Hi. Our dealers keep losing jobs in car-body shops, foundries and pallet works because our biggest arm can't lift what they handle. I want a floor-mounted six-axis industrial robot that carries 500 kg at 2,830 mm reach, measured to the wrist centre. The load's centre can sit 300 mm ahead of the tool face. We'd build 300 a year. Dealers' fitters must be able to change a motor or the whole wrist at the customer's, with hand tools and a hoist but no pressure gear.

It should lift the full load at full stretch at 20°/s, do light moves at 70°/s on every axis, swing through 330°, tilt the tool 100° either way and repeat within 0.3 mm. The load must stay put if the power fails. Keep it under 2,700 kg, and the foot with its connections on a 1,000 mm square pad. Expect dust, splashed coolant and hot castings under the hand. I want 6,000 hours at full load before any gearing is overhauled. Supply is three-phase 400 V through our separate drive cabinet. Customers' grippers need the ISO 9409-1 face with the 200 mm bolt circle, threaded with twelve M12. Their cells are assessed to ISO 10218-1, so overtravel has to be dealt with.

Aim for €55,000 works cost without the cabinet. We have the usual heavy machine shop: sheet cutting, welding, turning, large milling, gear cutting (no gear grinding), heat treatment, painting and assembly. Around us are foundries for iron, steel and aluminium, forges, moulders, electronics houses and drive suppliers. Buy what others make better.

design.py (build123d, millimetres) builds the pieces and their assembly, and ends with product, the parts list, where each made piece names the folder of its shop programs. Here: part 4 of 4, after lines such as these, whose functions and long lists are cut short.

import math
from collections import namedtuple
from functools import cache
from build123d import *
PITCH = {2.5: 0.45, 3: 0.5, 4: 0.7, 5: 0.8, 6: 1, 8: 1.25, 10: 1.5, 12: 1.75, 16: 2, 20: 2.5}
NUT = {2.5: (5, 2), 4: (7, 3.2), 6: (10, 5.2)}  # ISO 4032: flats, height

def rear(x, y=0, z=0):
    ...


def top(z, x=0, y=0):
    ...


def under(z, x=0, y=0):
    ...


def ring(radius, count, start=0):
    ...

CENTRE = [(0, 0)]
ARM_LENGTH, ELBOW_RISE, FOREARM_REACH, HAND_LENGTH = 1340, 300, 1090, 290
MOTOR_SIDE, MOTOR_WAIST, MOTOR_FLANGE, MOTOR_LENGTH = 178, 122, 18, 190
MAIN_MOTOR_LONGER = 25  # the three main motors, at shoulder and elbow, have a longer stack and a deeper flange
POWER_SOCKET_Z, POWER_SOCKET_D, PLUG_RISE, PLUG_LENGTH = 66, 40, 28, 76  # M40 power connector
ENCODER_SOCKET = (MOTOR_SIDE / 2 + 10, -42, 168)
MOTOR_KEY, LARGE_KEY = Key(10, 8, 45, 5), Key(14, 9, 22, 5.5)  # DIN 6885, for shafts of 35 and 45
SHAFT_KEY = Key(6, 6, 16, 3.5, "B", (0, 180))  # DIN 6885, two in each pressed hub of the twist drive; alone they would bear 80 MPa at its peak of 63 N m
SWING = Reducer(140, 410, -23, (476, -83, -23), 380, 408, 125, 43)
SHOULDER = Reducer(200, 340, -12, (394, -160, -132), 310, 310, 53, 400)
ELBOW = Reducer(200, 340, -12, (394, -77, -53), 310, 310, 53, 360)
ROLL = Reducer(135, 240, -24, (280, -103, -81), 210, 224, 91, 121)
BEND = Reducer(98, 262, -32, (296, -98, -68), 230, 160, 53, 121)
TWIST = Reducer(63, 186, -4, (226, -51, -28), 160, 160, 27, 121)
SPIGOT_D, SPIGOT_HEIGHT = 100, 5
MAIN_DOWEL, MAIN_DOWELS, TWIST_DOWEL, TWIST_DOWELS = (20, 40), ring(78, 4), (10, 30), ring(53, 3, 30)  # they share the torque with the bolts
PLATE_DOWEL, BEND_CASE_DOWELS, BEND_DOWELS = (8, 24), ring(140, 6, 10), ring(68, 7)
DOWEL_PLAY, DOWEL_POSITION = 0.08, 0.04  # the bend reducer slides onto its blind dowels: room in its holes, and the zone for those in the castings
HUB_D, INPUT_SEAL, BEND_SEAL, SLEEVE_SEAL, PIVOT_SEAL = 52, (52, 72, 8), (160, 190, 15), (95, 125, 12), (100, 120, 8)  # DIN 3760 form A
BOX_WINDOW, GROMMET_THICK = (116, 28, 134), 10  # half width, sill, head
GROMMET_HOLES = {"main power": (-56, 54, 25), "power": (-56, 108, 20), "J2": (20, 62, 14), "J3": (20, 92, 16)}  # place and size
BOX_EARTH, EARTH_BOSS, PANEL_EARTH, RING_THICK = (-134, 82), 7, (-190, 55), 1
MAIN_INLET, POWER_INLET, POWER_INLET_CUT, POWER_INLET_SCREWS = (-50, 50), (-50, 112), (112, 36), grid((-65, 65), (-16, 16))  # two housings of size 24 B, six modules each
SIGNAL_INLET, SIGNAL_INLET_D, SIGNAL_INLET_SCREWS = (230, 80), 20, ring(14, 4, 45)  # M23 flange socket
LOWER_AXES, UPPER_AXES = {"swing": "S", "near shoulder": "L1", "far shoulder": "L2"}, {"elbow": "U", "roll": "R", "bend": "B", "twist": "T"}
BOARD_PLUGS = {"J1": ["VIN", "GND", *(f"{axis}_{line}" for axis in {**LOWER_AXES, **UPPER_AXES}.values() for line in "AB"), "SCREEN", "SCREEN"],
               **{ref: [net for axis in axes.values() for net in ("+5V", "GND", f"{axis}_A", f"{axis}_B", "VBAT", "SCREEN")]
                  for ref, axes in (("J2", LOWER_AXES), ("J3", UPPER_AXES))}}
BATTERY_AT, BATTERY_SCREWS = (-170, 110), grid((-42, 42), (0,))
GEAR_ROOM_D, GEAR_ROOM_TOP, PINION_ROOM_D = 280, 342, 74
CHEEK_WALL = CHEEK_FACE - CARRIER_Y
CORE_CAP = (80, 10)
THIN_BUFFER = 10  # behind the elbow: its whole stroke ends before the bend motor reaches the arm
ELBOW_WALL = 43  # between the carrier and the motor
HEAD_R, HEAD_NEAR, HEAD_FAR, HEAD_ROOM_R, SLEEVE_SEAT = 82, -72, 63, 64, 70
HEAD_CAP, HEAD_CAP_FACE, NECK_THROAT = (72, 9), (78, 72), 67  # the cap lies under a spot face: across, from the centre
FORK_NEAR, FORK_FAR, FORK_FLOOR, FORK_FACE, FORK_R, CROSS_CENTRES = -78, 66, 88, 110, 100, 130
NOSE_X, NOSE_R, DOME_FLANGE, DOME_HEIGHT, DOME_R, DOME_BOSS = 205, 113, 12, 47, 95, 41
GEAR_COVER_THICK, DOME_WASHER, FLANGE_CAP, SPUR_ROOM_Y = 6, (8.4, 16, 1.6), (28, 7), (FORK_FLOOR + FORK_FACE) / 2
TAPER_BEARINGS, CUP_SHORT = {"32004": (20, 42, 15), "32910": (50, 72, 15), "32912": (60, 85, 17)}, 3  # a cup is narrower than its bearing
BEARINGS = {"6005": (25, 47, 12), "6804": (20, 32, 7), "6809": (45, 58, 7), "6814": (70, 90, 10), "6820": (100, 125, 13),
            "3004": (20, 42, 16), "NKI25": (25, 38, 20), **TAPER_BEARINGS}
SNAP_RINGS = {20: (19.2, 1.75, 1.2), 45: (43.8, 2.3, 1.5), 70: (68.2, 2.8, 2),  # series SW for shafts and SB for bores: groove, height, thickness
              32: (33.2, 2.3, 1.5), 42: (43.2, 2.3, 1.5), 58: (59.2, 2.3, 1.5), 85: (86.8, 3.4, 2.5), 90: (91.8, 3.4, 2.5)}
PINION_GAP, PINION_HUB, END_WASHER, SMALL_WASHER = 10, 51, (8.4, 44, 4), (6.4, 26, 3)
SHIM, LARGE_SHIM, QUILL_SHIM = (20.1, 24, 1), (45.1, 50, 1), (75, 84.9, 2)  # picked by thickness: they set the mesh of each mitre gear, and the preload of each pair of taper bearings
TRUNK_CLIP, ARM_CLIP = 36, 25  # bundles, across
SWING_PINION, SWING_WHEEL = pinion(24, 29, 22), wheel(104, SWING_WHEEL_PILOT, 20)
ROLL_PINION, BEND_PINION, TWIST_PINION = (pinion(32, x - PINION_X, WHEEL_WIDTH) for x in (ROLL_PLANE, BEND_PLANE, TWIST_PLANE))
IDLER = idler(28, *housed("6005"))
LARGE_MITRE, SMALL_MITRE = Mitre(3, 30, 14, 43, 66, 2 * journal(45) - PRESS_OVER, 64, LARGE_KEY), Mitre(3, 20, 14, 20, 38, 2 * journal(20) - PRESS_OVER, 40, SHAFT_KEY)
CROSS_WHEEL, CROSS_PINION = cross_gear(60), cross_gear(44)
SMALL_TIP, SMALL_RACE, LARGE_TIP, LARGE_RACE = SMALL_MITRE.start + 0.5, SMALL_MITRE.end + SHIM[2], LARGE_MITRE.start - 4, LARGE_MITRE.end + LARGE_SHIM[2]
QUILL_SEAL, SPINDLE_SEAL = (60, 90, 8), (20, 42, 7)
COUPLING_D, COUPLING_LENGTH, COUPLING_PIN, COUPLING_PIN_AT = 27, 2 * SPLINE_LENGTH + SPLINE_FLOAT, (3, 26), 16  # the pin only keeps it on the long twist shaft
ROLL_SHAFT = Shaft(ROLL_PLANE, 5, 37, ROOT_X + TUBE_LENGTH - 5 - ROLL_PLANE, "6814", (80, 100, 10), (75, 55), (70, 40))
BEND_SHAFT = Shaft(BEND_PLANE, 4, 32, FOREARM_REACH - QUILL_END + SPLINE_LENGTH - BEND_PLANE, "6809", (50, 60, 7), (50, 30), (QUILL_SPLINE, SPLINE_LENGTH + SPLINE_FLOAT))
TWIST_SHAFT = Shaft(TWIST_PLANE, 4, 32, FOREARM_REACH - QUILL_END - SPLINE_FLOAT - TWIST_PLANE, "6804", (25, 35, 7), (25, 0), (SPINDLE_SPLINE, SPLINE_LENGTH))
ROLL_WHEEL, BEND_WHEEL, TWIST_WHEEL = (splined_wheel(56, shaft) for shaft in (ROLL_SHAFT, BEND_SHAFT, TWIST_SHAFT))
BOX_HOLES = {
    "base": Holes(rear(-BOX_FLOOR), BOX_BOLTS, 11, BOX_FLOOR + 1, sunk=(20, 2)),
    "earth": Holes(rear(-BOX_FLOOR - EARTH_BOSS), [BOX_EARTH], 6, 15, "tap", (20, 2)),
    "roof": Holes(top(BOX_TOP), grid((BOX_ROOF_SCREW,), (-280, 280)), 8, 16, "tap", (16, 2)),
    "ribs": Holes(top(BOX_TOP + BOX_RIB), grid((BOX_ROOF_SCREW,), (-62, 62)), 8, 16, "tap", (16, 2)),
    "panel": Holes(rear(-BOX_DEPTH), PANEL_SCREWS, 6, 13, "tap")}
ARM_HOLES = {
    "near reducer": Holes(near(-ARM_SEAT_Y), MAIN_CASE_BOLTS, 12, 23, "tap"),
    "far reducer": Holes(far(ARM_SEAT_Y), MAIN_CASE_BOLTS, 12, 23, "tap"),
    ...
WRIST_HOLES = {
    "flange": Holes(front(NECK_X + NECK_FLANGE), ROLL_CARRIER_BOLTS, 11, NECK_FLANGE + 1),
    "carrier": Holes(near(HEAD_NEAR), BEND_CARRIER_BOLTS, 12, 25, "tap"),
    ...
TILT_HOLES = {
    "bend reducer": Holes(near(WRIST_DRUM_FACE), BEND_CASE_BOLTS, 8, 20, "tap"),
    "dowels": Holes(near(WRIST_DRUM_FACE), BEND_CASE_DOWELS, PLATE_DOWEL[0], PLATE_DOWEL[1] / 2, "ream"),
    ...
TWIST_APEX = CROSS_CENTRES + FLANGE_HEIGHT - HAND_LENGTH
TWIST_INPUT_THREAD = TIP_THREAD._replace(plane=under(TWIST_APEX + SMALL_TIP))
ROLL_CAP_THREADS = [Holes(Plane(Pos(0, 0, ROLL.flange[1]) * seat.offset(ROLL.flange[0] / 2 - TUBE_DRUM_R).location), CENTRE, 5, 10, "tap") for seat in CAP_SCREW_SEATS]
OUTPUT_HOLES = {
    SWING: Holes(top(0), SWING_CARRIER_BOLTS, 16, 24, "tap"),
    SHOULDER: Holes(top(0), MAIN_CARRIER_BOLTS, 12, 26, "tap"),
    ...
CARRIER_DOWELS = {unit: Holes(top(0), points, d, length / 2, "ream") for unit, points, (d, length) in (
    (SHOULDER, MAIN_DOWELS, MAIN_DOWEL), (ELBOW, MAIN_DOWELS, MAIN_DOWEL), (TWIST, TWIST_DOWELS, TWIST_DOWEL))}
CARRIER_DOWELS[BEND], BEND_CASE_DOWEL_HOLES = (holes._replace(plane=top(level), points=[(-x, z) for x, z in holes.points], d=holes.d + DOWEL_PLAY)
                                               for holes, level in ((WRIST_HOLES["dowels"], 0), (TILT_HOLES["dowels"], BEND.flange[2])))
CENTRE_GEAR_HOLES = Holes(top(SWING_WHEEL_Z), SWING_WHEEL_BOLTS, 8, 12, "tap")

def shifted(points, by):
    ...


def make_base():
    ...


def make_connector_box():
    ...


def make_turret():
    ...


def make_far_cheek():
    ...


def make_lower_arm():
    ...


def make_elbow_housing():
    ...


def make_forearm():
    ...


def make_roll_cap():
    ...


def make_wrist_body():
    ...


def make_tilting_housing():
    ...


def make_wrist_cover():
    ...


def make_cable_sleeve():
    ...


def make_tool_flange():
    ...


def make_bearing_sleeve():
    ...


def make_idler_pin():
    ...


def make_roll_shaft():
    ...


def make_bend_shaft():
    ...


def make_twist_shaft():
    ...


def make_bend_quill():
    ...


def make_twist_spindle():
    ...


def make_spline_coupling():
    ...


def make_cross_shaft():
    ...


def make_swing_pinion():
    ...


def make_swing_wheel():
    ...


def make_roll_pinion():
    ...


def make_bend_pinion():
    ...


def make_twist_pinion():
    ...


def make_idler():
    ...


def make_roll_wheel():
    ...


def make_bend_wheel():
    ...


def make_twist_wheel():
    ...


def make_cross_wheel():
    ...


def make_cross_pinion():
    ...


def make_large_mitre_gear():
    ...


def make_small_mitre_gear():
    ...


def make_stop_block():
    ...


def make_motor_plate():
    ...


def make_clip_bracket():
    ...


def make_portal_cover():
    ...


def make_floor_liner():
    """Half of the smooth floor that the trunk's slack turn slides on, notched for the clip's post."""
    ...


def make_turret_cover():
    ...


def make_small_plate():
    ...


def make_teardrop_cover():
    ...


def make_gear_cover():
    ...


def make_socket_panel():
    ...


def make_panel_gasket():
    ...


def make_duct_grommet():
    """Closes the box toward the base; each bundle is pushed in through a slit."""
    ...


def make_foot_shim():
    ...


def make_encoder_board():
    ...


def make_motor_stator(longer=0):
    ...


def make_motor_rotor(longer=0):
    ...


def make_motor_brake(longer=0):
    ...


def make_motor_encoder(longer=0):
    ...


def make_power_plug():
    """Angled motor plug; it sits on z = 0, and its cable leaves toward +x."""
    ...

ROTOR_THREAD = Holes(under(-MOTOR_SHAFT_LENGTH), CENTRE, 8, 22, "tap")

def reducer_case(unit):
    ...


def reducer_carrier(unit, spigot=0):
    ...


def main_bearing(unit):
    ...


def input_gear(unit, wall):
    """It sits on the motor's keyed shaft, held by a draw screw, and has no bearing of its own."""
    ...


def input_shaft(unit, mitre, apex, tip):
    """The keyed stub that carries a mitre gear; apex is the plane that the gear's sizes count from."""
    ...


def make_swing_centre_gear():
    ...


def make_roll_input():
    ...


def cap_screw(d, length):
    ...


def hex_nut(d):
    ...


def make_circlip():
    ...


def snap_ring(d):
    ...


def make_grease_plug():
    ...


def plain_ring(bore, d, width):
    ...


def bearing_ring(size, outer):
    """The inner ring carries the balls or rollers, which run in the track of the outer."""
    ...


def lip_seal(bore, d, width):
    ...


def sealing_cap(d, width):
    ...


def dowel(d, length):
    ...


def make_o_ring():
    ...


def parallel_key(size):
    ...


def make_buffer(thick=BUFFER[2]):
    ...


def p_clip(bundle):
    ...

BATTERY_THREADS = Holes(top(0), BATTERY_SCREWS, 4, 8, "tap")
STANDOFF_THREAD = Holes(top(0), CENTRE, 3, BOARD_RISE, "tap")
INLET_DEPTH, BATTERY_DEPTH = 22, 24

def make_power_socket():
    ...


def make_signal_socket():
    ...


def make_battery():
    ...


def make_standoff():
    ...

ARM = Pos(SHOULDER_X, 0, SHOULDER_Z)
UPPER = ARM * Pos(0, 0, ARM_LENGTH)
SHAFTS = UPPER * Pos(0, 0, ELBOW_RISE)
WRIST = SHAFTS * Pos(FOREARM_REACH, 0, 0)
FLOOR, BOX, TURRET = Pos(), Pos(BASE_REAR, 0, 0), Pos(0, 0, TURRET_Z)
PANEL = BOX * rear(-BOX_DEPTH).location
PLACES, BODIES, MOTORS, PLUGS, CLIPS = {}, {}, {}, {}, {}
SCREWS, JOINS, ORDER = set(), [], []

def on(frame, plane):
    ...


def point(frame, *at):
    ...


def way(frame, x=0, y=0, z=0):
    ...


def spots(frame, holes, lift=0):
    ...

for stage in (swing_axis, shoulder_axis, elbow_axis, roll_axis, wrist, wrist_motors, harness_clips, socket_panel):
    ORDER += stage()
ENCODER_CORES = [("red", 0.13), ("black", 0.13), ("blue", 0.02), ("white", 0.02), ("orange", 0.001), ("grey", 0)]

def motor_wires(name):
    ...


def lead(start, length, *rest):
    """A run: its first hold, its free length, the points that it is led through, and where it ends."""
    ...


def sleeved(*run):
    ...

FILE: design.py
def arm_harness():
    inlets = {"main power": (MAIN_INLET, 70, 16), "power": (POWER_INLET, 40, 10)}  # the wrist has 16 A contacts and the brakes 10 A
    ends = {name: {"on": f"{name.capitalize()} socket-1", "by": "heavy-duty", "at": point(PANEL, *at, -INLET_DEPTH), "out": way(PANEL, z=-1), "row": way(PANEL, x=1),
                   "amps": amps, "mm2": size, "fitted_in_place": True, "keyed": f"code {code}"} for code, (name, (at, amps, size)) in enumerate(inlets.items(), 1)}
    wires, cables = [], []

    def connect(inlet, net, to, size, colour, amps=0):
        pin = 1 + sum(wire[1].startswith(inlet) for wire in wires)
        wires.append([net, f"{inlet}.{pin}", to, f"{size} mm2 PTFE flex 600 V {colour}", amps])
    for ref, axes in (("J2", LOWER_AXES), ("J3", UPPER_AXES)):
        ends[ref] = {"board": "Encoder board-1", "ref": ref}
        for k, (name, axis) in enumerate(axes.items()):
            ((stator, _), frame), ((copy,), plug) = MOTORS[name], PLUGS[name]
            ends[f"{name} power"] = {"on": stator, "drawn": copy, "by": "M40", "at": point(plug, PLUG_LENGTH, 0, PLUG_RISE), "out": way(plug, x=1),
                                     "fitted_in_place": True, "keyed": f"label {axis}"}
            ends[f"{name} encoder"] = {"on": stator, "by": "M12 8", "at": point(frame, *ENCODER_SOCKET), "out": way(frame, x=1), "exit": way(plug, x=1), "keyed": f"label {axis}"}
            for pin, (net, size, colour, amps) in enumerate(motor_wires(name), 1):
                connect("main power" if size > ends["power"]["mm2"] else "power", net.format(axis), f"{name} power.{pin}", size, colour, amps)
            cables.append({"kind": "6x0.25 screened robot cable for 360 degrees a metre, twisted pairs, grey", "from": ref, "to": f"{name} encoder",
                           "cores": [[BOARD_PLUGS[ref][6 * k + pin - 1], str(6 * k + pin), str(pin), *core] for pin, core in enumerate(ENCODER_CORES, 1)]})
    for name, copy, face in (("arm earth", "Earth screw-1", spots(ARM, ARM_HOLES["earth"])[0] * Rot(0, 0, -90)), ("box earth", "Earth screw-2", *spots(BOX, BOX_HOLES["earth"])),
                             ("panel earth", f"Screw M6x16-{len(PLACES['Screw M6x16'])}", on(PANEL, under(-NUT[6][1], *PANEL_EARTH)))):
        ends[name] = {"on": copy, "by": "ring M6", "at": point(face), "out": way(face, x=-1), "row": way(face, z=1)}
        connect("main power" if name == "panel earth" else "power", "PE", f"{name}.1", 10, "green-yellow")  # box and panel are earthed from the sockets' frames
    through = {name: tuple(point(on(BOX, rear(-2 - GROMMET_THICK / 2)), u, v, 0)) for name, (u, v, _) in GROMMET_HOLES.items()}
    runs = [*(sleeved(name, length, through[name], (-190, 45, 76), "base") for name, length in (("main power", 360), ("power", 365), ("J2", 455), ("J3", 460))),
            lead("power", 260, (-385, 130, 115), (-370, 200, 95), "box earth"), lead("main power", 260, (-375, 200, 50), "panel earth"),
            # The trunk lies in a slack turn on the liners of the base, which winds and unwinds with the swing; its wires are loose in a braid.
            {"via": lead("base", 880, (65, 140, 62), (130, 30, 50), (100, -75, 45), (30, -95, 45), (-5, -55, 60), (0, 0, 150), (0, -10, 370), "turret"), "cover": "grey braid"},
            sleeved("turret", 480, (-10, 10, 640), (-65, 150, 630), "swing power"),
            lead("turret", 435, (0, 20, 640), (-30, 150, 640), "swing encoder"),
            sleeved("turret", 605, (60, -90, 610), (135, -190, 620), (135, -270, 620), (215, -365, 605), "near shoulder power"),
            lead("turret", 725, (60, -90, 622), (135, -190, 632), (135, -270, 632), (205, -440, 680), "near shoulder encoder"),
            sleeved("turret", 695, (40, 60, 620), (90, 260, 600), (210, 370, 600), "far shoulder power"),
            lead("turret", 785, (40, 60, 635), (90, 270, 615), (200, 460, 620), "far shoulder encoder"),
            sleeved("turret", 870, (100, -20, 680), (300, 0, 810), "arm inside"),
            sleeved("arm inside", 520, (360, 55, 1300), (352, 145, 1440), "arm outside"),
            lead("arm outside", 215, (380, 165, 1630), (440, 150, 1600), "arm earth"),
            sleeved("arm outside", 685, (170, 190, 1720), (90, 230, 1840), (220, 190, 1890), "elbow loop"),
            sleeved("elbow loop", 385, (215, 10, 1910), (135, 0, 2030), "elbow"),
            sleeved("elbow", 335, (165, 45, 2260), (225, 135, 2260), "elbow power"),
            lead("elbow", 500, (165, 90, 2275), (215, 240, 2200), "elbow encoder"),
            sleeved("elbow", 450, (120, 5, 2320), (45, 50, 2450), "roll"),
            sleeved("elbow", 295, (110, -5, 2280), "bend"),
            sleeved("elbow", 330, (110, 5, 2280), "twist"),
            sleeved("roll", 180, "roll power"), lead("roll", 155, "roll encoder"),
            sleeved("bend", 180, "bend power"), lead("bend", 155, "bend encoder"),
            sleeved("twist", 180, "twist power"), lead("twist", 205, "twist encoder")]
    mounts = {name: {"by": "tape", "on": MOTORS[name][0][0], "at": point(Pos(0, 0, -66) * MOTORS[name][1], 0, 0, MOTOR_LENGTH + 5), "along": [0, 1, 0]}
              for name in ("roll", "bend", "twist")}  # heat-proof ties on bonded mounts, which are cut to change a motor
    return {"name": "Arm", "after": PLUGS["twist"][0][0], "ends": ends, "holds": {**CLIPS, **mounts}, "runs": runs, "wires": wires, "cables": cables}


def panel_harnesses():
    inward, nets = way(PANEL, z=-1), BOARD_PLUGS["J1"]
    cups = {str(pin): point(PANEL, *at, -INLET_DEPTH) for pin, at in enumerate(shifted(ring(7, 11) + ring(3.4, 5) + CENTRE, SIGNAL_INLET), 1)}
    sizes = [("AWG20 red", 0.9), ("AWG20 black", 0.9), *[("AWG24 blue", 0.02), ("AWG24 white", 0.02)] * len(MOTORS), ("AWG20 grey", 0)]
    return [{"name": "Signal", "after": "Encoder board-1",
             "ends": {"socket": {"on": "Signal socket-1", "by": "solder", "at": point(PANEL, *SIGNAL_INLET, -INLET_DEPTH), "out": inward, "pins": cups},
                      "J1": {"board": "Encoder board-1", "ref": "J1"}},
             "runs": [{"via": lead("socket", 140, "J1"), "cover": "twisted"}],
             "wires": [[net, f"socket.{pin}", f"J1.{pin}", *size] for pin, (net, size) in enumerate(zip(nets, sizes), 1)]},
            {"name": "Battery", "after": "Encoder board-1",
             "ends": {"cell": {"on": "Battery-1", "by": "lead", "at": point(PANEL, *BATTERY_AT, -BATTERY_DEPTH), "out": inward, "row": way(PANEL, y=1), "pitch": 3},
                      "J4": {"board": "Encoder board-1", "ref": "J4"}},
             "holds": {"tape": {"by": "tape", "on": "Socket panel-1", "at": point(PANEL, POWER_INLET[0], (MAIN_INLET[1] + POWER_INLET[1]) / 2, -2), "along": way(PANEL, x=1)}},
             "runs": [lead("cell", 145, "tape"), lead("tape", 125, "J4")],
             "wires": [["CELL", "cell.1", "J4.1", "AWG24 red", 0.01], ["GND", "cell.2", "J4.2", "AWG24 black", 0.01]]}]


# ---------------------------------------------------------------- the product
LIGHT, DARK, BLACK, BRIGHT = "#d2cecf paint", "#3e3e40 paint", "blackened steel", "steel"
IRON, MILD, C45, ACETAL = "ductile iron", "mild steel S235", "steel C45", "acetal (POM)"
GEAR_STEEL = SHAFT_STEEL = "alloy steel 42CrMo4"
SERVO = "AC servo motor, frame 180, 400 V 5.5 kW, 40 N m at standstill with 28 A, peak 100 N m, 6000 rpm at most, with 24 V spring brake 50 N m and absolute encoder"
MAIN_SERVO = "AC servo motor, frame 180 long, 400 V 7.5 kW, 48 N m at standstill with 42 A, peak 120 N m, 6000 rpm at most, with 24 V spring brake 50 N m and absolute encoder"
INLET = "heavy-duty modular panel socket 24 B with gasket and earthed frame, 500 V"
X, Y, Z = [1, 0, 0], [0, 1, 0], [0, 0, 1]


def copies(piece, shape):
    return [place * shape for place in PLACES[piece]]


def made(material, finish, *names):
    return {name: {"folder": name.lower().replace(" ", "_"), "material": material, "finish": finish} for name in names}


def bought(name, finish, material, grams, *patterns):
    threads = [{"male": False, "d": holes.d, "pitch": PITCH[holes.d], "from": point(spot), "to": point(spot, 0, 0, -holes.depth)}
               for holes in patterns for spot in spots(FLOOR, holes)]
    return {"bought": name, "finish": finish, "material": material, "grams": grams, **({"threads": threads} if threads else {})}


def thread(male, d, pitch, start, end):
    return {"threads": [{"male": male, "d": d, "pitch": pitch, "from": start, "to": end}]}


def positioned(holes):
    return {"features": [{"at": point(spot), "size": "H7", "position": DOWEL_POSITION} for spot in spots(FLOOR, holes, -holes.depth / 2)]}


def motor_pieces(kind, sold, stator, rotor, longer=0):
    socket = [[MOTOR_SIDE / 2 + out, 0, POWER_SOCKET_Z + longer] for out in (0, 16)]
    return {f"{kind} stator": {**bought(sold, LIGHT, "steel", stator), **thread(True, POWER_SOCKET_D, 1.5, *socket)},
            f"{kind} rotor": bought(sold, BRIGHT, "steel", rotor, ROTOR_THREAD),
            f"{kind} brake": bought(sold, BLACK, "steel", 3000),
            f"{kind} encoder": bought(sold, LIGHT, "aluminium", 500)}


def reducer_pieces(name, unit, rated, kilograms, finish=BLACK, bearings="main bearings"):
    sold = (f"cycloidal reducer {unit.flange[0]} x {unit.length}{' hollow' * (unit.bore > 60)}{', three stages' * (unit.ratio > 300)}, ratio {unit.ratio}, "
            f"{2.5 * rated:g} N m allowed, rated for 6000 h: {rated} N m at 15 rpm, {round(rated * 3 ** 0.3, -2):g} N m at 5 rpm, with seal and {bearings}")
    if unit in CARRIER_DOWELS:
        sold += f", dowel holes {DOWEL_PLAY} over and true to {DOWEL_POSITION / 2}" if unit is BEND else ", dowel holes left undersize for reaming at assembly"
    case, carrier, race, driven = (round(1000 * kg) for kg in kilograms)
    return {f"{name} reducer case": bought(sold, DARK, "steel", case, *(ROLL_CAP_THREADS if unit is ROLL else [])),
            f"{name} reducer carrier": bought(sold, finish, "steel", carrier, *([] if unit is BEND else [OUTPUT_HOLES[unit]])),
            f"{name} main bearing": bought(sold, BRIGHT, "steel", race),
            f"{name} reducer input": bought(sold, BRIGHT, "steel", driven, *{SWING: [CENTRE_GEAR_HOLES], TWIST: [TWIST_INPUT_THREAD]}.get(unit, []))}


def bearing_name(size):
    special = {"3004": "double-row angular contact ball bearing 3004", "NKI25": "needle roller bearing NKI 25/20"}
    return special.get(size, f"taper roller bearing {size}" if size in TAPER_BEARINGS else f"sealed ball bearing {size}-2RS")


def hinge(name, parent, frame, axis, moves=None, span=None):
    return {"name": name, "type": "hinge", "on": parent, "moves": moves or name, "at": point(frame), "axis": axis, **({"range": span} if span else {})}


def geared(follows, drive, ratio, *between):
    return {"follows": follows, "drive": drive, "ratio": ratio, "between": list(between)}


def reduced(follows, drive, ratio, output="carrier", number=1):
    return {**geared(follows, drive, ratio, f"{drive.title()} reducer input-{number}", f"{drive.title()} reducer {output}-{number}"), "unit": True}


def servo(joint, rated, peak, speed, **more):
    """The drive of one axis. Where a second motor and reducer work in tandem with the first, the torques are those of both."""
    units = [parts for name, (parts, _) in MOTORS.items() if name.endswith(joint)]
    return {"joint": joint, **dict(zip(("by", "tandem"), units)), "rated": rated, "peak": peak, "speed": speed, "brake": True, **more}


if __name__ == "__main__":
    assembly = Compound(children=[
        *copies("Base", make_base()),  # Base
        *copies("Grease plug", make_grease_plug()),  # Grease plug
        *copies("Trunk clip", p_clip(TRUNK_CLIP)),  # Trunk clip
        *copies("Floor liner", make_floor_liner()),  # Floor liner
        *copies("Portal cover", make_portal_cover()),  # Portal cover
        *copies("Connector box", make_connector_box()),  # Connector box
        *copies("Swing reducer case", reducer_case(SWING)),  # Swing reducer case
        *copies("Swing reducer carrier", reducer_carrier(SWING, GEAR_ROOM_D)),  # Swing reducer carrier
        *copies("Swing main bearing", main_bearing(SWING)),  # Swing main bearing
        *copies("Swing reducer input", make_swing_centre_gear()),  # Swing reducer input
        *copies("Swing wheel", make_swing_wheel()),  # Swing wheel
        *copies("Turret", make_turret()),  # Turret
        *copies("Cable sleeve", make_cable_sleeve()),  # Cable sleeve
        *copies("Motor stator", make_motor_stator()),  # Motor stator
        *copies("Motor rotor", make_motor_rotor()),  # Motor rotor
        *copies("Motor brake", make_motor_brake()),  # Motor brake
        *copies("Motor encoder", make_motor_encoder()),  # Motor encoder
        *copies("Power plug", make_power_plug()),  # Power plug
        *copies("O-ring", make_o_ring()),  # O-ring
        *copies("Swing pinion", make_swing_pinion()),  # Swing pinion
        *copies("End washer", plain_ring(*END_WASHER)),  # End washer
        *copies("Clip bracket", make_clip_bracket()),  # Clip bracket
        *copies("Turret cover", make_turret_cover()),  # Turret cover
        *copies("Small plate", make_small_plate()),  # Small plate
        *copies("Lower arm", make_lower_arm()),  # Lower arm
        *copies("Shoulder reducer case", reducer_case(SHOULDER)),  # Shoulder reducer case
        *copies("Shoulder reducer carrier", reducer_carrier(SHOULDER)),  # Shoulder reducer carrier
        *copies("Shoulder main bearing", main_bearing(SHOULDER)),  # Shoulder main bearing
        *copies("Shoulder reducer input", input_gear(SHOULDER, CHEEK_WALL)),  # Shoulder reducer input
        *copies("Elbow reducer case", reducer_case(ELBOW)),  # Elbow reducer case
        *copies("Elbow reducer carrier", reducer_carrier(ELBOW)),  # Elbow reducer carrier
        *copies("Elbow main bearing", main_bearing(ELBOW)),  # Elbow main bearing
        *copies("Elbow reducer input", input_gear(ELBOW, ELBOW_WALL)),  # Elbow reducer input
        *copies("Stop block", make_stop_block()),  # Stop block
        *copies("Buffer", make_buffer()),  # Buffer
        *copies("Thin buffer", make_buffer(THIN_BUFFER)),  # Thin buffer
        *copies("Arm clip", p_clip(ARM_CLIP)),  # Arm clip
        *copies("Core cap", sealing_cap(*CORE_CAP)),  # Core cap
        *copies("Teardrop cover", make_teardrop_cover()),  # Teardrop cover
        *copies("Far cheek", make_far_cheek()),  # Far cheek
        *copies("Foot shim", make_foot_shim()),  # Foot shim
        *copies("Carrier dowel", dowel(*MAIN_DOWEL)),  # Carrier dowel
        *copies("Sleeve seal", lip_seal(*SLEEVE_SEAL)),  # Sleeve seal
        *copies("Main motor stator", make_motor_stator(MAIN_MOTOR_LONGER)),  # Main motor stator
        *copies("Main motor rotor", make_motor_rotor(MAIN_MOTOR_LONGER)),  # Main motor rotor
        *copies("Main motor brake", make_motor_brake(MAIN_MOTOR_LONGER)),  # Main motor brake
        *copies("Main motor encoder", make_motor_encoder(MAIN_MOTOR_LONGER)),  # Main motor encoder
        *copies("Input seal", lip_seal(*INPUT_SEAL)),  # Input seal
        *copies("Elbow housing", make_elbow_housing()),  # Elbow housing
        *copies("Roll shaft", make_roll_shaft()),  # Roll shaft
        *copies("Key", parallel_key(SHAFT_KEY)),  # Key
        *copies("Large key", parallel_key(LARGE_KEY)),  # Large key
        *copies("Roll shaft seal", lip_seal(*ROLL_SHAFT.seal)),  # Roll shaft seal
        *copies("Roll wheel", make_roll_wheel()),  # Roll wheel
        *copies("Idler", make_idler()),  # Idler
        *copies("Idler pin", make_idler_pin()),  # Idler pin
        *copies("Forearm", make_forearm()),  # Forearm
        *copies("Roll reducer case", reducer_case(ROLL)),  # Roll reducer case
        *copies("Roll reducer carrier", reducer_carrier(ROLL, SPIGOT_D)),  # Roll reducer carrier
        *copies("Roll main bearing", main_bearing(ROLL)),  # Roll main bearing
        *copies("Roll reducer input", make_roll_input()),  # Roll reducer input
        *copies("Roll cap", make_roll_cap()),  # Roll cap
        *copies("Wrist body", make_wrist_body()),  # Wrist body
        *copies("Bend quill", make_bend_quill()),  # Bend quill
        *copies("Twist spindle", make_twist_spindle()),  # Twist spindle
        *copies("Spline coupling", make_spline_coupling()),  # Spline coupling
        *copies("Quill seal", lip_seal(*QUILL_SEAL)),  # Quill seal
        *copies("Spindle seal", lip_seal(*SPINDLE_SEAL)),  # Spindle seal
        *copies("Quill shim", plain_ring(*QUILL_SHIM)),  # Quill shim
        *copies("Small end washer", plain_ring(*SMALL_WASHER)),  # Small end washer
        *copies("Snap ring 20", snap_ring(20)),  # Snap ring 20
        *copies("Snap ring 32", snap_ring(32)),  # Snap ring 32
        *copies("Snap ring 42", snap_ring(42)),  # Snap ring 42
        *copies("Snap ring 45", snap_ring(45)),  # Snap ring 45
        *copies("Snap ring 58", snap_ring(58)),  # Snap ring 58
        *copies("Snap ring 70", snap_ring(70)),  # Snap ring 70
        *copies("Snap ring 85", snap_ring(85)),  # Snap ring 85
        *copies("Snap ring 90", snap_ring(90)),  # Snap ring 90
        *copies("Bend shaft", make_bend_shaft()),  # Bend shaft
        *copies("Bend shaft seal", lip_seal(*BEND_SHAFT.seal)),  # Bend shaft seal
        *copies("Bend wheel", make_bend_wheel()),  # Bend wheel
        *copies("Large mitre gear", make_large_mitre_gear()),  # Large mitre gear
        *copies("Twist shaft", make_twist_shaft()),  # Twist shaft
        *copies("Twist shaft seal", lip_seal(*TWIST_SHAFT.seal)),  # Twist shaft seal
        *copies("Twist wheel", make_twist_wheel()),  # Twist wheel
        *copies("Shim", plain_ring(*SHIM)),  # Shim
        *copies("Small mitre gear", make_small_mitre_gear()),  # Small mitre gear
        *copies("Head cap", sealing_cap(*HEAD_CAP)),  # Head cap
        *copies("Tilting housing", make_tilting_housing()),  # Tilting housing
        *copies("Bearing sleeve", make_bearing_sleeve()),  # Bearing sleeve
        *copies("Cross shaft", make_cross_shaft()),  # Cross shaft
        *copies("Cross wheel", make_cross_wheel()),  # Cross wheel
        *copies("Cross pinion", make_cross_pinion()),  # Cross pinion
        *copies("Gear cover", make_gear_cover()),  # Gear cover
        *copies("Bend seal", lip_seal(*BEND_SEAL)),  # Bend seal
        *copies("Bend reducer case", reducer_case(BEND)),  # Bend reducer case
        *copies("Bend reducer carrier", reducer_carrier(BEND, SPIGOT_D)),  # Bend reducer carrier
        *copies("Bend main bearing", main_bearing(BEND)),  # Bend main bearing
        *copies("Bend reducer input", input_shaft(BEND, LARGE_MITRE, under(-HEAD_NEAR), LARGE_TIP)),  # Bend reducer input
        *copies("Wrist cover", make_wrist_cover()),  # Wrist cover
        *copies("Twist reducer case", reducer_case(TWIST)),  # Twist reducer case
        *copies("Twist reducer carrier", reducer_carrier(TWIST)),  # Twist reducer carrier
        *copies("Twist main bearing", main_bearing(TWIST)),  # Twist main bearing
        *copies("Twist reducer input", input_shaft(TWIST, SMALL_MITRE, top(TWIST_APEX), SMALL_TIP)),  # Twist reducer input
        *copies("Tool flange", make_tool_flange()),  # Tool flange
        *copies("Flange dowel", dowel(*TWIST_DOWEL)),  # Flange dowel
        *copies("Flange cap", sealing_cap(*FLANGE_CAP)),  # Flange cap
        *copies("Pivot seal", lip_seal(*PIVOT_SEAL)),  # Pivot seal
        *copies("Large shim", plain_ring(*LARGE_SHIM)),  # Large shim
        *copies("Circlip", make_circlip()),  # Circlip
        *copies("Plate dowel", dowel(*PLATE_DOWEL)),  # Plate dowel
        *copies("Coupling pin", dowel(*COUPLING_PIN)),  # Coupling pin
        *copies("Motor plate", make_motor_plate()),  # Motor plate
        *copies("Roll pinion", make_roll_pinion()),  # Roll pinion
        *copies("Bend pinion", make_bend_pinion()),  # Bend pinion
        *copies("Twist pinion", make_twist_pinion()),  # Twist pinion
        *copies("Socket panel", make_socket_panel()),  # Socket panel
        *copies("Panel gasket", make_panel_gasket()),  # Panel gasket
        *copies("Duct grommet", make_duct_grommet()),  # Duct grommet
        *copies("Earth screw", cap_screw(6, 12)),  # Earth screw
        *copies("Main power socket", make_power_socket()),  # Main power socket
        *copies("Power socket", make_power_socket()),  # Power socket
        *copies("Signal socket", make_signal_socket()),  # Signal socket
        *copies("Battery", make_battery()),  # Battery
        *copies("Standoff", make_standoff()),  # Standoff
        *copies("Encoder board", make_encoder_board()),  # Encoder board
        *copies("Bearing 6814 inner", bearing_ring("6814", outer=False)),  # Bearing 6814 inner
        *copies("Bearing 6814 outer", bearing_ring("6814", outer=True)),  # Bearing 6814 outer
        *copies("Bearing 6005 inner", bearing_ring("6005", outer=False)),  # Bearing 6005 inner
        *copies("Bearing 6005 outer", bearing_ring("6005", outer=True)),  # Bearing 6005 outer
        *copies("Bearing 32910 inner", bearing_ring("32910", outer=False)),  # Bearing 32910 inner
        *copies("Bearing 32910 outer", bearing_ring("32910", outer=True)),  # Bearing 32910 outer
        *copies("Bearing 6809 inner", bearing_ring("6809", outer=False)),  # Bearing 6809 inner
        *copies("Bearing 6809 outer", bearing_ring("6809", outer=True)),  # Bearing 6809 outer
        *copies("Bearing 6804 inner", bearing_ring("6804", outer=False)),  # Bearing 6804 inner
        *copies("Bearing 6804 outer", bearing_ring("6804", outer=True)),  # Bearing 6804 outer
        *copies("Bearing 6820 inner", bearing_ring("6820", outer=False)),  # Bearing 6820 inner
        *copies("Bearing 6820 outer", bearing_ring("6820", outer=True)),  # Bearing 6820 outer
        *copies("Bearing 32004 inner", bearing_ring("32004", outer=False)),  # Bearing 32004 inner
        *copies("Bearing 32004 outer", bearing_ring("32004", outer=True)),  # Bearing 32004 outer
        *copies("Bearing 32912 inner", bearing_ring("32912", outer=False)),  # Bearing 32912 inner
        *copies("Bearing 32912 outer", bearing_ring("32912", outer=True)),  # Bearing 32912 outer
        *copies("Bearing 3004 inner", bearing_ring("3004", outer=False)),  # Bearing 3004 inner
        *copies("Bearing 3004 outer", bearing_ring("3004", outer=True)),  # Bearing 3004 outer
        *copies("Bearing NKI25 inner", bearing_ring("NKI25", outer=False)),  # Bearing NKI25 inner
        *copies("Bearing NKI25 outer", bearing_ring("NKI25", outer=True)),  # Bearing NKI25 outer
        *copies("Screw M2.5x10", cap_screw(2.5, 10)),  # Screw M2.5x10
        *copies("Screw M3x6", cap_screw(3, 6)),  # Screw M3x6
        *copies("Screw M3x8", cap_screw(3, 8)),  # Screw M3x8
        *copies("Screw M4x10", cap_screw(4, 10)),  # Screw M4x10
        *copies("Screw M4x12", cap_screw(4, 12)),  # Screw M4x12
        *copies("Screw M5x14", cap_screw(5, 14)),  # Screw M5x14
        *copies("Screw M6x12", cap_screw(6, 12)),  # Screw M6x12
        *copies("Screw M6x16", cap_screw(6, 16)),  # Screw M6x16
        *copies("Screw M6x20", cap_screw(6, 20)),  # Screw M6x20
        *copies("Screw M6x35", cap_screw(6, 35)),  # Screw M6x35
        *copies("Screw M8x12", cap_screw(8, 12)),  # Screw M8x12
        *copies("Screw M8x16", cap_screw(8, 16)),  # Screw M8x16
        *copies("Screw M8x20", cap_screw(8, 20)),  # Screw M8x20
        *copies("Screw M8x25", cap_screw(8, 25)),  # Screw M8x25
        *copies("Screw M8x35", cap_screw(8, 35)),  # Screw M8x35
        *copies("Screw M8x60", cap_screw(8, 60)),  # Screw M8x60
        *copies("Screw M10x30", cap_screw(10, 30)),  # Screw M10x30
        *copies("Screw M10x40", cap_screw(10, 40)),  # Screw M10x40
        *copies("Screw M10x45", cap_screw(10, 45)),  # Screw M10x45
        *copies("Screw M12x35", cap_screw(12, 35)),  # Screw M12x35
        *copies("Screw M12x40", cap_screw(12, 40)),  # Screw M12x40
        *copies("Screw M12x45", cap_screw(12, 45)),  # Screw M12x45
        *copies("Screw M12x65", cap_screw(12, 65)),  # Screw M12x65
        *copies("Screw M12x120", cap_screw(12, 120)),  # Screw M12x120
        *copies("Screw M16x60", cap_screw(16, 60)),  # Screw M16x60
        *copies("Screw M16x90", cap_screw(16, 90)),  # Screw M16x90
        *copies("Screw M20x45", cap_screw(20, 45)),  # Screw M20x45
        *copies("Screw M20x80", cap_screw(20, 80)),  # Screw M20x80
        *copies("Screw M20x100", cap_screw(20, 100)),  # Screw M20x100
        *copies("Nut M2.5", hex_nut(2.5)),  # Nut M2.5
        *copies("Nut M4", hex_nut(4)),  # Nut M4
        *copies("Nut M6", hex_nut(6)),  # Nut M6
        *copies("Washer M8", plain_ring(*DOME_WASHER)),  # Washer M8
    ])

    product = {
        "name": "Six-axis industrial robot, 500 kg at 2830 mm",
        "yearly": 300,
        "pieces": {
            **made(IRON, DARK, "Base", "Connector box", "Wrist body", "Tilting housing"),
            **made(IRON, LIGHT, "Turret", "Far cheek", "Lower arm", "Elbow housing", "Forearm"),
            **made("aluminium A356", LIGHT, "Roll cap"),
            **made("aluminium A356", DARK, "Wrist cover"),
            **made("aluminium 5052-H32", LIGHT, "Teardrop cover"),
            **made("aluminium 5052-H32", DARK, "Gear cover"),
            **made(MILD, LIGHT, "Turret cover", "Small plate", "Motor plate", "Clip bracket"),
            **made(MILD, DARK, "Socket panel", "Portal cover"),
            **made(ACETAL, "black plastic", "Floor liner"),
            **made(MILD, BLACK, "Foot shim"),
            **made("foam", "black rubber", "Panel gasket", "Duct grommet"),
            **made(C45, LIGHT, "Stop block"),
            **made(C45, BLACK, "Cable sleeve", "Bearing sleeve", "Idler pin"),
            **made(SHAFT_STEEL, BLACK, "Roll shaft", "Bend shaft", "Twist shaft", "Spline coupling"),
            **made(SHAFT_STEEL, BRIGHT, "Bend quill", "Twist spindle", "Cross shaft"),
            **made(SHAFT_STEEL, "zinc steel", "Tool flange"),
            **made(GEAR_STEEL, BRIGHT, "Swing pinion", "Swing wheel", "Roll pinion", "Bend pinion", "Twist pinion", "Idler", "Roll wheel", "Bend wheel",
                   "Twist wheel", "Cross wheel", "Cross pinion"),
            **made("FR4", "green plastic", "Encoder board"),
            **motor_pieces("Motor", SERVO, 20500, 7000),
            **motor_pieces("Main motor", MAIN_SERVO, 24000, 8500, MAIN_MOTOR_LONGER),
            **reducer_pieces("Swing", SWING, 6860, (46, 70, 8, 5), bearings="taper roller main bearings for a tilting moment of 45000 N m"),
            **reducer_pieces("Shoulder", SHOULDER, 11000, (29, 91, 3, 2)),
            **reducer_pieces("Elbow", ELBOW, 11000, (29, 91, 3, 2)),
            **reducer_pieces("Roll", ROLL, 3300, (12, 25, 1, 4), LIGHT),
            **reducer_pieces("Bend", BEND, 3300, (9.5, 20, 0.8, 2)),
            **reducer_pieces("Twist", TWIST, 1800, (5.3, 8.3, 0.3, 0.4)),
            **{f"Screw M{d}x{length}": {"bought": f"ISO4762 M{d}x{length} {'12.9' if d > 6 else '8.8'}", "finish": BLACK if d > 6 else "zinc steel"} for d, length in sorted(SCREWS)},
            **{f"Nut M{d}": {"bought": f"ISO4032 M{d}", "finish": "zinc steel"} for d in NUT},
            "Earth screw": {"bought": "ISO4762 M6x12", "finish": "zinc steel"},
            "Washer M8": {"bought": "ISO7089 M8", "finish": BLACK},
            **{f"Bearing {size} {race}": bought(f"{bearing_name(size)}, {bore} x {d} x {width}", BRIGHT, "steel", round((d * d - bore * bore) * width / 440))
               for size, (bore, d, width) in BEARINGS.items() for race in ("inner", "outer")},
            **{name: bought(f"stock mitre gear, module {gear.module}, {gear.teeth} teeth, case-hardened with ground flanks, bore {gear.bore:.0f} P6 with {keyways}", BRIGHT, "steel", grams)
               for name, gear, keyways, grams in (("Large mitre gear", LARGE_MITRE, "keyway", 570), ("Small mitre gear", SMALL_MITRE, "two keyways", 220))},
            **{f"Snap ring {d}": {**bought(f"snap ring {'SB' if groove > d else 'SW'} {d} x {thickness}", BLACK, "spring steel", round(d * height * thickness / 40, 1)), "flexible": True}
               for d, (groove, height, thickness) in SNAP_RINGS.items()},
            **{name: bought("rotary shaft seal {} x {} x {}, type A, FKM".format(*size), "black rubber", "rubber FKM", grams)
               for name, size, grams in (("Roll shaft seal", ROLL_SHAFT.seal, 45), ("Bend shaft seal", BEND_SHAFT.seal, 12), ("Twist shaft seal", TWIST_SHAFT.seal, 6),
                                         ("Quill seal", QUILL_SEAL, 45), ("Spindle seal", SPINDLE_SEAL, 12))},
            "Input seal": bought("rotary shaft seal 52 x 72 x 8, type A, FKM", "black rubber", "rubber FKM", 25),
            "Bend seal": bought("rotary shaft seal 160 x 190 x 15, type A, FKM", "black rubber", "rubber FKM", 180),
            "Sleeve seal": bought("rotary shaft seal 95 x 125 x 12, type A, FKM", "black rubber", "rubber FKM", 90),
            "Pivot seal": bought("rotary shaft seal 100 x 120 x 8, type A, FKM", "black rubber", "rubber FKM", 45),
            "Flange cap": bought("sealing cap 28 x 7, NBR on steel", "black rubber", "rubber NBR", 7),
            "Core cap": bought("sealing cap 80 x 10, NBR on steel", "black rubber", "rubber NBR", 55),
            "Head cap": bought("sealing cap 72 x 9, NBR on steel", "black rubber", "rubber NBR", 45),
            "O-ring": bought("O-ring 114 x 3, NBR", "black rubber", "rubber NBR", 3),
            "Grease plug": {**bought("screw plug M10, hexagon socket, with sealing coat", BLACK, "steel", 5), **thread(True, 10, 1.5, [0, 0, 0], [0, 0, -10])},
            "Key": bought("square-ended parallel key DIN6885 B 6 x 6 x 16, steel C45", BRIGHT, "steel", 4.5),
            "Large key": bought("parallel key DIN6885 A 14 x 9 x 22, steel C45", BRIGHT, "steel", 19),
            "Small end washer": bought("shaft end washer 6.4 x 26 x 3", BLACK, "steel", 12),
            "Quill shim": bought("shim ring 75 x 85 x 2", BRIGHT, "steel", 20),
            "End washer": bought("shaft end washer 8.4 x 44 x 4", BLACK, "steel", 46),
            "Shim": bought("shim ring 20 x 24 x 1", BRIGHT, "steel", 1),
            "Large shim": bought("shim ring 45 x 50 x 1", BRIGHT, "steel", 3),
            "Circlip": {**bought("bore circlip DIN 472 47 x 1.75, groove 49.5 x 1.85", BLACK, "spring steel", 6.5), "flexible": True},
            "Carrier dowel": {"bought": "ISO2338 20x40"},
            "Flange dowel": {"bought": "ISO2338 10x30"},
            "Plate dowel": {"bought": "ISO2338 8x24"},
            "Coupling pin": {"bought": "ISO2338 3x26"},
            "Buffer": bought("polyurethane stop buffer 50 x 38 x 36", "#dcd8d8 plastic", "TPU", 80),
            "Thin buffer": bought(f"polyurethane stop buffer 50 x 38 x {THIN_BUFFER}", "#dcd8d8 plastic", "TPU", 22),
            "Trunk clip": bought(f"P-clip {TRUNK_CLIP} mm, band 20 wide, rubber-lined steel, M8", "zinc steel", "steel", 45),
            "Arm clip": bought(f"P-clip {ARM_CLIP} mm, band 20 wide, rubber-lined steel, M8", "zinc steel", "steel", 38),
            "Power plug": {**bought("angled M40 motor plug, 6 pins, 630 V 70 A, keyed", "#a8a4a5 paint", "zinc", 260), **thread(False, POWER_SOCKET_D, 1.5, [0, 0, 0], [0, 0, 16])},
            "Main power socket": bought(f"{INLET}, code 1: six modules of 2 x 70 A", "grey paint", "aluminium", 480),
            "Power socket": bought(f"{INLET}, code 2: two modules of 3 x 40 A, two of 6 x 16 A and two of 12 x 10 A", "grey paint", "aluminium", 450),
            "Signal socket": bought("M23 flange socket with gasket, 17 pins", "nickel", "brass", 60),
            "Battery": bought("encoder backup battery 3.6 V 4 Ah, primary ER18505, fused, in a holder with leads", "black plastic", "ABS", 60, BATTERY_THREADS),
            "Standoff": bought("hexagon standoff M3 x 10, brass", "brass", "brass", 2, STANDOFF_THREAD)},
        "bodies": BODIES,
        "joins": JOINS,  # bearing rings (k5, M7) and dowels (m6) are light presses, made sure with retaining compound
        "tolerances": {"Wrist body": positioned(WRIST_HOLES["dowels"]), "Tilting housing": positioned(TILT_HOLES["dowels"])},

        # The controller limits every axis. Shoulder and elbow have a buffer some degrees beyond each end of their ranges, renewed after a crash;
        # the swing passes a full turn, and takes optional stops where its range is cut.
        "joints": [
            hinge("swing", "base", TURRET, Z, "turret", [-185, 185]),
            hinge("shoulder", "turret", ARM, Y, "lower arm", [-60, 95]),
            hinge("elbow", "lower arm", UPPER, Y, "forearm", [-95, 75]),  # upward it ends short of where the bend motor would meet the lower arm
            hinge("roll", "forearm", WRIST, X, "wrist", [-350, 350]),
            hinge("bend", "wrist", WRIST, Y, "hand", [-120, 120]),
            hinge("twist", "hand", WRIST * Pos(HAND_LENGTH, 0, 0), X, "flange", [-350, 350]),
            hinge("swing gear", "turret", TURRET, Z),
            hinge("swing rotor", "turret", MOTORS["swing"][1], Z),
            *(hinge(f"{side} shoulder rotor", "turret", MOTORS[f"{side} shoulder"][1], Y) for side in ("near", "far")),
            hinge("elbow rotor", "forearm", MOTORS["elbow"][1], Y),
            *(hinge(f"{name} rotor", "forearm", MOTORS[name][1], X) for name in ("roll", "bend", "twist")),
            hinge("idler", "forearm", PLACES["Idler"][0], X),
            # The bend shaft's bearings sit in the roll shaft and the wrist body, and the twist shaft's in the bend shaft
            *(hinge(f"{name} shaft", "forearm", SHAFTS, X) for name in ("roll", "bend", "twist")),
            hinge("bend input", "wrist", WRIST, Y),
            hinge("first cross shaft", "hand", WRIST, Y),  # its sleeve is screwed to the wrist body, on the hand's own axis
            hinge("second cross shaft", "hand", WRIST * Pos(CROSS_CENTRES, 0, 0), Y),
            hinge("twist input", "hand", WRIST * Pos(NOSE_X, 0, 0), X)],
        # The wrist shafts are concentric, so the bend shaft also turns with the roll, and the twist shaft with roll and bend
        "couples": [
            reduced("swing gear", "swing", SWING.ratio),
            geared("swing rotor", "swing gear", -SWING_WHEEL.teeth / SWING_PINION.teeth, "Swing pinion-1", "Swing wheel-1"),
            reduced("near shoulder rotor", "shoulder", -SHOULDER.ratio, "case"),
            reduced("far shoulder rotor", "shoulder", -SHOULDER.ratio, "case", 2),
            reduced("elbow rotor", "elbow", ELBOW.ratio),
            reduced("roll shaft", "roll", ROLL.ratio),
            geared("idler", "roll shaft", -ROLL_WHEEL.teeth / IDLER.teeth, "Idler-1", "Roll wheel-1"),
            geared("roll rotor", "idler", -IDLER.teeth / ROLL_PINION.teeth, "Roll pinion-1", "Idler-1"),
            reduced("bend input", "bend", -BEND.ratio, "case"),
            geared("bend shaft", "bend input", -1, "Large mitre gear-1", "Large mitre gear-2"),
            geared("bend rotor", "bend shaft", -BEND_WHEEL.teeth / BEND_PINION.teeth, "Bend pinion-1", "Bend wheel-1"),
            reduced("twist input", "twist", TWIST.ratio),
            geared("second cross shaft", "twist input", -1, "Small mitre gear-3", "Small mitre gear-4"),
            geared("first cross shaft", "second cross shaft", -CROSS_PINION.teeth / CROSS_WHEEL.teeth, "Cross wheel-1", "Cross pinion-1"),
            geared("twist shaft", "first cross shaft", 1, "Small mitre gear-1", "Small mitre gear-2"),
            geared("twist rotor", "twist shaft", -TWIST_WHEEL.teeth / TWIST_PINION.teeth, "Twist pinion-1", "Twist wheel-1")],
        # A torque is the lesser of what the motor gives at its amplifier's limit, through gearing of 80% efficiency, and what the reducer is rated or allowed.
        # Top speeds are for light loads and seconds; at them a main motor's back-EMF is 375 V at most.
        "drives": [
            servo("swing", 5900, 14800, 100),
            servo("shoulder", 2 * 15000, 2 * 19000, 80),  # two motors and two reducers share the torque, and "by" names only the near motor
            servo("elbow", 11000, 27300, 90),
            servo("roll", 3250, 8200, 90),
            servo("bend", 3250, 8200, 100, **{"with": "roll"}),
            servo("twist", 1800, 4500, 163, **{"with": "bend"})],  # this motor turns with the roll as well
        "tools": [{"on": "Tool flange-1", "at": point(WRIST, HAND_LENGTH, 0, 0), "payload_kg": 500}],
        "carries": [{"on": ["Tool flange-1"], "newtons": 4905}],
        "harnesses": [arm_harness(), *panel_harnesses()],
        "order": ORDER,
        "show": [
            {"move": {"swing": -35, "shoulder": 45, "elbow": 10, "bend": 35}, "seconds": 1.3},
            {"move": {"swing": 20, "shoulder": 5, "elbow": -5, "bend": 90, "twist": 150}, "seconds": 1.4},
            {"move": {"swing": 70, "shoulder": 25, "elbow": -55, "roll": 110, "bend": -35, "twist": 0}, "seconds": 1.9},
            {"move": {"swing": 0, "shoulder": 0, "elbow": 0, "roll": 0, "bend": 0}, "seconds": 1.9}],
        "stands": False,
        "mounted": ["Base-1"],
        "spec": {"grams": 2400000, "volts": 400, "mates": [["Tool flange-1", "PCD 200"]]}}
